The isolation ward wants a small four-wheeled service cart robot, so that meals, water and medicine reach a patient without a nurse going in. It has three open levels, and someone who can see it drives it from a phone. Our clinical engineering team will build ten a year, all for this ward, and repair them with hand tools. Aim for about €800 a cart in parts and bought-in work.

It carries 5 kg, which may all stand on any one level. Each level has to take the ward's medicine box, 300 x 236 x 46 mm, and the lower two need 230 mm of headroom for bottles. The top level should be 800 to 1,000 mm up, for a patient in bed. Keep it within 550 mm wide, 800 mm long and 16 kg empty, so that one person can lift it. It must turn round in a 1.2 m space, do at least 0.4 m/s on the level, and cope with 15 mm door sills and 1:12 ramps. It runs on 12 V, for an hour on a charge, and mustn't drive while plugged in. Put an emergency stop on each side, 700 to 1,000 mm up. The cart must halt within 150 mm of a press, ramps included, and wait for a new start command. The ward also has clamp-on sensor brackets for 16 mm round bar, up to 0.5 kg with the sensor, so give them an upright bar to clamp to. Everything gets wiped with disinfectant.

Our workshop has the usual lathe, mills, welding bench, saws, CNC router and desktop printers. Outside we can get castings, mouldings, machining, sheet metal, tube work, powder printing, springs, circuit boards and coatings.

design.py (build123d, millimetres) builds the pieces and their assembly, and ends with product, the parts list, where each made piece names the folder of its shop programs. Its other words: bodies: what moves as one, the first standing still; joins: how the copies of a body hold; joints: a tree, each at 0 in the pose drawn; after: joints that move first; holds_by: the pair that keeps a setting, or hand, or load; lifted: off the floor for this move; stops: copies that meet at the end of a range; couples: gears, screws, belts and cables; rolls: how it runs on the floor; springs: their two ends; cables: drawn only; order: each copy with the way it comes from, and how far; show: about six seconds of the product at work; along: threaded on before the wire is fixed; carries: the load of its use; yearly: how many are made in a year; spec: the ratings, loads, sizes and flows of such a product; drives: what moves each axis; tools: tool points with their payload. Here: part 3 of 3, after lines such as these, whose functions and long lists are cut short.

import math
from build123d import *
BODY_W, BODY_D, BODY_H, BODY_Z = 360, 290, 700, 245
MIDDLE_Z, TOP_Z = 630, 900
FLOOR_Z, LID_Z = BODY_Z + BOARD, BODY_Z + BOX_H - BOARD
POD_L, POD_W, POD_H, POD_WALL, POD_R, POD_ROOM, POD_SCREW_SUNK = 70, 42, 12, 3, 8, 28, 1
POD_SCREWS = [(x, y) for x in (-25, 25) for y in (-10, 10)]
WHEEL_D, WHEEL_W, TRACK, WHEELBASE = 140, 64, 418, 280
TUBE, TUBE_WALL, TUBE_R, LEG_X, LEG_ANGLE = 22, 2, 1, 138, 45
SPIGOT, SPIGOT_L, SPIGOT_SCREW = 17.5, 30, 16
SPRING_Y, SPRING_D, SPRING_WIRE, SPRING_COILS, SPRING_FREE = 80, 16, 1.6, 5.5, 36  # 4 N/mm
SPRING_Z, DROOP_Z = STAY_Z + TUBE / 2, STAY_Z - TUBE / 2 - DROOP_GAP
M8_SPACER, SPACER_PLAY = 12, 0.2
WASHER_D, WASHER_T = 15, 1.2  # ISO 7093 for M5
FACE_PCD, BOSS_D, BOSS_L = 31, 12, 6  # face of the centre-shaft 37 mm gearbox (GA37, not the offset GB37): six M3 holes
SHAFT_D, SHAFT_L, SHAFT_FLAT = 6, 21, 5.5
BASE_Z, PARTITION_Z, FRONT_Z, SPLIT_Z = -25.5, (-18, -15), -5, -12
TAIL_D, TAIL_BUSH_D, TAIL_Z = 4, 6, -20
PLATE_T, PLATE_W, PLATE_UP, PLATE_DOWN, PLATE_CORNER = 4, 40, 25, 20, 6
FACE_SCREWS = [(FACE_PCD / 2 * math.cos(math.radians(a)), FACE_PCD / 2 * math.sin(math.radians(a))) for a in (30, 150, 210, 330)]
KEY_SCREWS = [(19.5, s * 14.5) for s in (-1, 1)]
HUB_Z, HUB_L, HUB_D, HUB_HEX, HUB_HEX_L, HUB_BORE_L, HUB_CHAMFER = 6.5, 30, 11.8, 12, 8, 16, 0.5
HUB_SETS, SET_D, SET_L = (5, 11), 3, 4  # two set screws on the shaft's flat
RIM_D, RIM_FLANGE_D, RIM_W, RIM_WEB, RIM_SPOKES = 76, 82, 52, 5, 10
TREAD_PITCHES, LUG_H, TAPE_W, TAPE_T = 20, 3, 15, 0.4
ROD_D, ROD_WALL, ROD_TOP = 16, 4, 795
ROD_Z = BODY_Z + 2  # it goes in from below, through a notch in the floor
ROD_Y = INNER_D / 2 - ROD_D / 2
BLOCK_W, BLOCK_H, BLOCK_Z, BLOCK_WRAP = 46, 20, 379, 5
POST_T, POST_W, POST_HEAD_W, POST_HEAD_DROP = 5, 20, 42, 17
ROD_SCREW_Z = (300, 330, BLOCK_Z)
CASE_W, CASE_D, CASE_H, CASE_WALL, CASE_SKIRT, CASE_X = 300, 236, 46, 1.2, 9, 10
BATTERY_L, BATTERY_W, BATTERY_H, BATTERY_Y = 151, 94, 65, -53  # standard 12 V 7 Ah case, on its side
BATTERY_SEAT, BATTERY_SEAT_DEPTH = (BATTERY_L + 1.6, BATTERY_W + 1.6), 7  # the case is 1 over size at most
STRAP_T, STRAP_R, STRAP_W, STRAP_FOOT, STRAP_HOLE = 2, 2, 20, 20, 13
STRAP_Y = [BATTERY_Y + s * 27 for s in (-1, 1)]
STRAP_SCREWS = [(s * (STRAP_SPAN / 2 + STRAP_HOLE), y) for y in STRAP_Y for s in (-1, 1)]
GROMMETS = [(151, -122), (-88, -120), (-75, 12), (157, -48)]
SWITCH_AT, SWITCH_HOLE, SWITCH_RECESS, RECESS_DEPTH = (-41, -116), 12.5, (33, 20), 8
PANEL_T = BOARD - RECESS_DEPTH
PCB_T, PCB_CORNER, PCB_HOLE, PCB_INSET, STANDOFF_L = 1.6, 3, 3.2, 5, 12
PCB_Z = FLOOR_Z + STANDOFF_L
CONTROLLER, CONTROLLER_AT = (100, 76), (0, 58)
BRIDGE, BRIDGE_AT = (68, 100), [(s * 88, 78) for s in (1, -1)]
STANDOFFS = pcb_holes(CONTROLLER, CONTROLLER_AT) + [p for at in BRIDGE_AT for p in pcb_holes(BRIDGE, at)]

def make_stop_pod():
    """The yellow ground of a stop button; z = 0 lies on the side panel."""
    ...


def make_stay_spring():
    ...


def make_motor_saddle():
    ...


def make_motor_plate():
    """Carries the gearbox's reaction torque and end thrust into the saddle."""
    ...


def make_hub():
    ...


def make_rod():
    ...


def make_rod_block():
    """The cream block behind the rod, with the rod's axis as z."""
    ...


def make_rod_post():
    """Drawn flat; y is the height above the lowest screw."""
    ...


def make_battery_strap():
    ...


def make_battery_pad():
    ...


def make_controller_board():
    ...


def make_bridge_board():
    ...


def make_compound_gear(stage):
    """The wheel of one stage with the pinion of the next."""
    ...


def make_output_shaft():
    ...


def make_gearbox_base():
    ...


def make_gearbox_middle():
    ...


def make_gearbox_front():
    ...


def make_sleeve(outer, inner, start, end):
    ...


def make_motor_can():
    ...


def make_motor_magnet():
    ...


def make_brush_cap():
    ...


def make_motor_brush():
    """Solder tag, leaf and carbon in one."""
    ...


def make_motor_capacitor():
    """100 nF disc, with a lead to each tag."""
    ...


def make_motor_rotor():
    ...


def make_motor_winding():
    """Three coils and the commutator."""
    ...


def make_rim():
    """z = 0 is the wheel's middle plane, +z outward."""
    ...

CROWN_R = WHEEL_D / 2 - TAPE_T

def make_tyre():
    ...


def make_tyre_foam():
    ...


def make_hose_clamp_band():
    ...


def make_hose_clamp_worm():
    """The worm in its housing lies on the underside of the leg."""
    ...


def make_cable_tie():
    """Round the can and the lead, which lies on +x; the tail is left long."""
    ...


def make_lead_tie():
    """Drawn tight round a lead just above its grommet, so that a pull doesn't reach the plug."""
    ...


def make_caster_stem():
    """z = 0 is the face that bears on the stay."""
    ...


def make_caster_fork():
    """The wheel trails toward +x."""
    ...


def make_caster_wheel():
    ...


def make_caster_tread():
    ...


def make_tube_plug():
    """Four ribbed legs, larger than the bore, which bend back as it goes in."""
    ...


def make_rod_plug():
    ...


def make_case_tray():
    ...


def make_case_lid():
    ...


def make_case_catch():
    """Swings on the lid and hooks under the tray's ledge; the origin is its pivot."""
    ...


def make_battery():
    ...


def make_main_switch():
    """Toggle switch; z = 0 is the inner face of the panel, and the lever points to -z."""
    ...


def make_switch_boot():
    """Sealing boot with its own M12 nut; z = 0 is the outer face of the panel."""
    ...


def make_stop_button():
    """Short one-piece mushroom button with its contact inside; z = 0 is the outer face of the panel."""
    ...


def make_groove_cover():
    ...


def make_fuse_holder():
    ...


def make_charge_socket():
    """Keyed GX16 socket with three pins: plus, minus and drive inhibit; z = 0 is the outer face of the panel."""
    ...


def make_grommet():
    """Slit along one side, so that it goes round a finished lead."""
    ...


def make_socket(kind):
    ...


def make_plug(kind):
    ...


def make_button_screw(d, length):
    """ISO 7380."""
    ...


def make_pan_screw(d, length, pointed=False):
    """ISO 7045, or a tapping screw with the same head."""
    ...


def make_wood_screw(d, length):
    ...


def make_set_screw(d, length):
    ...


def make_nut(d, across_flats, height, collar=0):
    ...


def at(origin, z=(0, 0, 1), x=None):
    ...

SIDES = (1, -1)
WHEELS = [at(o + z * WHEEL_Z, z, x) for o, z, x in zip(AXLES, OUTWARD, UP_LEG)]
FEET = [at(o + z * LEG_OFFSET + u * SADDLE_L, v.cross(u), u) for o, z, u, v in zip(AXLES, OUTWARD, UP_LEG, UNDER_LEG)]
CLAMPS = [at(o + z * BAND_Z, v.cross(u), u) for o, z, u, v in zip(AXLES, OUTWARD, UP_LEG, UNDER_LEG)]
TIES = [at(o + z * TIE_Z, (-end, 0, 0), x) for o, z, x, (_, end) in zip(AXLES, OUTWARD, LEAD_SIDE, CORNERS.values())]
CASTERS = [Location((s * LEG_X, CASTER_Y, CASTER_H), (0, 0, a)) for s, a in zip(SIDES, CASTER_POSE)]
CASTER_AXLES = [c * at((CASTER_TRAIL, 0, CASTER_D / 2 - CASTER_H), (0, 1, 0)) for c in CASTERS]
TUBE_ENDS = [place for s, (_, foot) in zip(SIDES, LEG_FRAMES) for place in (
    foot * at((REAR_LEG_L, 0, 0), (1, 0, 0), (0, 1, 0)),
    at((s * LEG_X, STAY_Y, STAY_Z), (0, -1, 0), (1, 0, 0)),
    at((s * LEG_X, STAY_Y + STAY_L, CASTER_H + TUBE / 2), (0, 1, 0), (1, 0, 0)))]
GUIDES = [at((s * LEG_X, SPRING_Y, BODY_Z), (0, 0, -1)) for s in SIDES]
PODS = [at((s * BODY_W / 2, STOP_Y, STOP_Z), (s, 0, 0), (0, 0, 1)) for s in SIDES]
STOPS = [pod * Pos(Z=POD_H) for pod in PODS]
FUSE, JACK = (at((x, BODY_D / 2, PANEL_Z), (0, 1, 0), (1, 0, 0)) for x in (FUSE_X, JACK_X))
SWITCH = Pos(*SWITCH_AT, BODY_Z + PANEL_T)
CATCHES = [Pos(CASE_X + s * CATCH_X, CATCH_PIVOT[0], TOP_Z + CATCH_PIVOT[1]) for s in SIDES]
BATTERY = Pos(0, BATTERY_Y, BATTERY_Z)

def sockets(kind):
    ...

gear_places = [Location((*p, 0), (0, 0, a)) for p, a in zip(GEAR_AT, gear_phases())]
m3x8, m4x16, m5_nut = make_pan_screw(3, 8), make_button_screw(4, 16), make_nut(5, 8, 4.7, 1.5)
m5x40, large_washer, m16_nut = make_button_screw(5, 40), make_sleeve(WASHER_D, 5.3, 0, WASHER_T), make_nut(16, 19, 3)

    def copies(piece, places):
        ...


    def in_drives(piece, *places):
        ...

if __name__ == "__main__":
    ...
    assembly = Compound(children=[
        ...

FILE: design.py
        *copies(make_stay_spring(), [Pos(s * LEG_X, SPRING_Y, SPRING_Z) for s in SIDES]),  # Stay spring
        *copies(large_washer, [guide * Pos(Z=BODY_Z - DROOP_Z) for guide in GUIDES]),  # Stay washer
        *copies(m5_nut, [guide * Pos(Z=BODY_Z - DROOP_Z + WASHER_T) for guide in GUIDES]),  # Stay nut
        *copies(make_tube_plug(), TUBE_ENDS),  # Tube plug
        *copies(make_caster_stem(), CASTERS),  # Caster stem
        *copies(make_caster_fork(), CASTERS),  # Caster fork
        *copies(make_caster_wheel(), CASTER_AXLES),  # Caster wheel
        *copies(make_caster_tread(), CASTER_AXLES),  # Caster tread
        *copies(make_sleeve(M8_SPACER, 8.4, TUBE_WALL, TUBE), CASTERS),  # Caster spacer
        *copies(make_sleeve(16, 8.4, 0, 1.6), [c * Pos(Z=TUBE) for c in CASTERS]),  # Caster washer
        *copies(make_nut(8, 13, 6.8, 2.4), [c * Pos(Z=TUBE + 1.6) for c in CASTERS]),  # Caster nut
        *in_drives(make_motor_saddle()),  # Motor saddle
        *copies(make_nut(4, 7, 3.2), [foot * at((SPIGOT_SCREW, -1.8, 0), (0, 1, 0), (0, 0, 1)) for foot in FEET]),  # Saddle nut
        *copies(m4x16, [foot * at((SPIGOT_SCREW, -TUBE / 2, 0), (0, -1, 0)) for foot in FEET]),  # Saddle screw, thread lock
        *copies(make_hose_clamp_band(), CLAMPS),  # Hose clamp band
        *copies(make_hose_clamp_worm(), CLAMPS),  # Hose clamp worm
        *in_drives(make_motor_plate()),  # Motor plate
        *in_drives(m3x8, *[Pos(*p, PLATE_T) for p in FACE_SCREWS]),  # Gearbox screw, thread lock
        *in_drives(make_pan_screw(2.9, 13, pointed=True), *[Pos(*p, PLATE_T) for p in KEY_SCREWS]),  # Plate screw
        *in_drives(make_motor_can()),  # Motor can
        *in_drives(make_motor_magnet(), Rot(Z=-65), Rot(Z=115)),  # Motor magnet
        *in_drives(make_brush_cap()),  # Motor brush cap
        *in_drives(make_motor_brush(), Rot(Z=90), Rot(Z=-90)),  # Motor brush
        *in_drives(make_motor_capacitor()),  # Motor capacitor
        *in_drives(make_motor_rotor(), gear_places[0]),  # Motor rotor
        *in_drives(make_motor_winding(), gear_places[0]),  # Motor winding
        *in_drives(make_gearbox_base()),  # Gearbox base
        *in_drives(make_gearbox_middle()),  # Gearbox middle
        *in_drives(make_gearbox_front()),  # Gearbox front
        *in_drives(make_sleeve(8, SHAFT_D, FRONT_Z, BOSS_L)),  # Output bush
        *in_drives(make_sleeve(TAIL_BUSH_D, TAIL_D, TAIL_Z, PARTITION_Z[1])),  # Tail bush
        *in_drives(make_compound_gear(0), gear_places[1]),  # First gear
        *in_drives(make_compound_gear(1), gear_places[2]),  # Second gear
        *in_drives(make_compound_gear(2), gear_places[3]),  # Third gear
        *in_drives(make_output_shaft()),  # Output shaft
        *copies(make_cable_tie(), TIES),  # Cable tie
        *in_drives(make_hub(), Pos(Z=HUB_Z)),  # Hub
        *in_drives(make_set_screw(SET_D, SET_L), *[at((0, SHAFT_FLAT - SHAFT_D / 2 + SET_L, HUB_Z + z), (0, 1, 0)) for z in HUB_SETS]),  # Hub set screw, thread lock
        *copies(make_rim(), WHEELS),  # Rim
        *copies(make_tyre(), WHEELS),  # Tyre
        *copies(make_tyre_foam(), WHEELS),  # Tyre foam
        *copies(make_sleeve(WHEEL_D, 2 * CROWN_R, -TAPE_W / 2, TAPE_W / 2), WHEELS),  # Tread tape
        *in_drives(make_sleeve(9, 4.3, 0, 0.8), Pos(Z=HUB_Z + HUB_L + RIM_WEB)),  # Wheel washer
        *in_drives(m4x16, Pos(Z=HUB_Z + HUB_L + RIM_WEB + 0.8)),  # Wheel screw, thread lock
        Pos(0, ROD_Y, ROD_Z) * make_rod(),  # Rod-1
        *copies(make_rod_plug(), [Pos(0, ROD_Y, ROD_TOP), at((0, ROD_Y, ROD_Z), (0, 0, -1))]),  # Rod plug
        Pos(0, ROD_Y, BLOCK_Z) * make_rod_block(),  # Rod block-1
        at((0, BODY_D / 2 + POST_T, ROD_SCREW_Z[0]), (0, -1, 0), (1, 0, 0)) * make_rod_post(),  # Rod post-1
        *copies(make_button_screw(4, 25), [at((0, BODY_D / 2 + POST_T, z), (0, 1, 0)) for z in ROD_SCREW_Z]),  # Rod screw, nylon patch
        Pos(0, BATTERY_Y, FLOOR_Z - BATTERY_SEAT_DEPTH) * make_battery_pad(),  # Battery pad-1
        BATTERY * make_battery(),  # Battery-1
        *copies(make_battery_strap(), [Pos(0, y, FLOOR_Z) for y in STRAP_Y]),  # Battery strap
        *copies(make_button_screw(4, 10), [Pos(*p, FLOOR_Z + STRAP_T) for p in STRAP_SCREWS]),  # Strap screw, thread lock
        Pos(*CONTROLLER_AT, PCB_Z) * make_controller_board(),  # Controller board-1
        *copies(make_bridge_board(), [Pos(*p, PCB_Z) for p in BRIDGE_AT]),  # Bridge board
        *copies(make_nut(3, 5.5, STANDOFF_L), [Pos(*p, FLOOR_Z) for p in STANDOFFS]),  # Standoff
        *copies(make_pan_screw(3, 16), [at((*p, BODY_Z), (0, 0, -1)) for p in STANDOFFS]),  # Standoff screw, thread lock
        *copies(m3x8, [Pos(*p, PCB_Z + PCB_T) for p in STANDOFFS]),  # PCB screw, thread lock
        *copies(make_socket("Power"), sockets("Power")),  # Power socket
        *copies(make_plug("Power"), sockets("Power")),  # Power plug
        *copies(make_socket("Motor"), sockets("Motor")),  # Motor socket
        *copies(make_plug("Motor"), sockets("Motor")),  # Motor plug
        *copies(make_socket("Signal"), sockets("Signal")),  # Signal socket
        *copies(make_plug("Signal"), sockets("Signal")),  # Signal plug
        *copies(make_socket("Stop"), sockets("Stop")),  # Stop socket
        *copies(make_plug("Stop"), sockets("Stop")),  # Stop plug
        *copies(make_socket("Stop feed"), sockets("Stop feed")),  # Stop feed socket
        *copies(make_plug("Stop feed"), sockets("Stop feed")),  # Stop feed plug
        *copies(make_socket("Charger"), sockets("Charger")),  # Charger socket
        *copies(make_plug("Charger"), sockets("Charger")),  # Charger plug
        SWITCH * make_main_switch(),  # Main switch-1
        Pos(*SWITCH_AT, BODY_Z) * make_switch_boot(),  # Switch boot-1
        *copies(make_stop_pod(), PODS),  # Stop pod
        *copies(make_wood_screw(3.5, 20), [stop * Pos(*p, -POD_SCREW_SUNK - 0.1) for stop in STOPS for p in POD_SCREWS]),  # Pod screw
        *copies(make_stop_button(), STOPS),  # Stop button
        *copies(m16_nut, [stop * Pos(Z=-POD_WALL - 3) for stop in STOPS]),  # Stop button nut
        *copies(make_groove_cover(), [pod * Pos(X=-POD_L / 2) for pod in PODS]),  # Groove cover
        FUSE * make_fuse_holder(),  # Fuse holder-1
        FUSE * Pos(Z=-PANEL_T - 3) * make_nut(12, 16, 3),  # Fuse holder nut-1
        JACK * make_charge_socket(),  # Charge socket-1
        JACK * Pos(Z=-PANEL_T - 3) * m16_nut,  # Charge socket nut-1
        *copies(make_grommet(), [Pos(*p, BODY_Z) for p in GROMMETS]),  # Grommet
        *copies(make_lead_tie(), [Pos(*p, FLOOR_Z + 2) for p in GROMMETS]),  # Lead tie
        Pos(CASE_X, 0, TOP_Z) * make_case_tray(),  # Medicine tray-1
        Pos(CASE_X, 0, TOP_Z) * make_case_lid(),  # Medicine tray lid-1
        *copies(make_case_catch(), CATCHES),  # Medicine tray catch
    ])
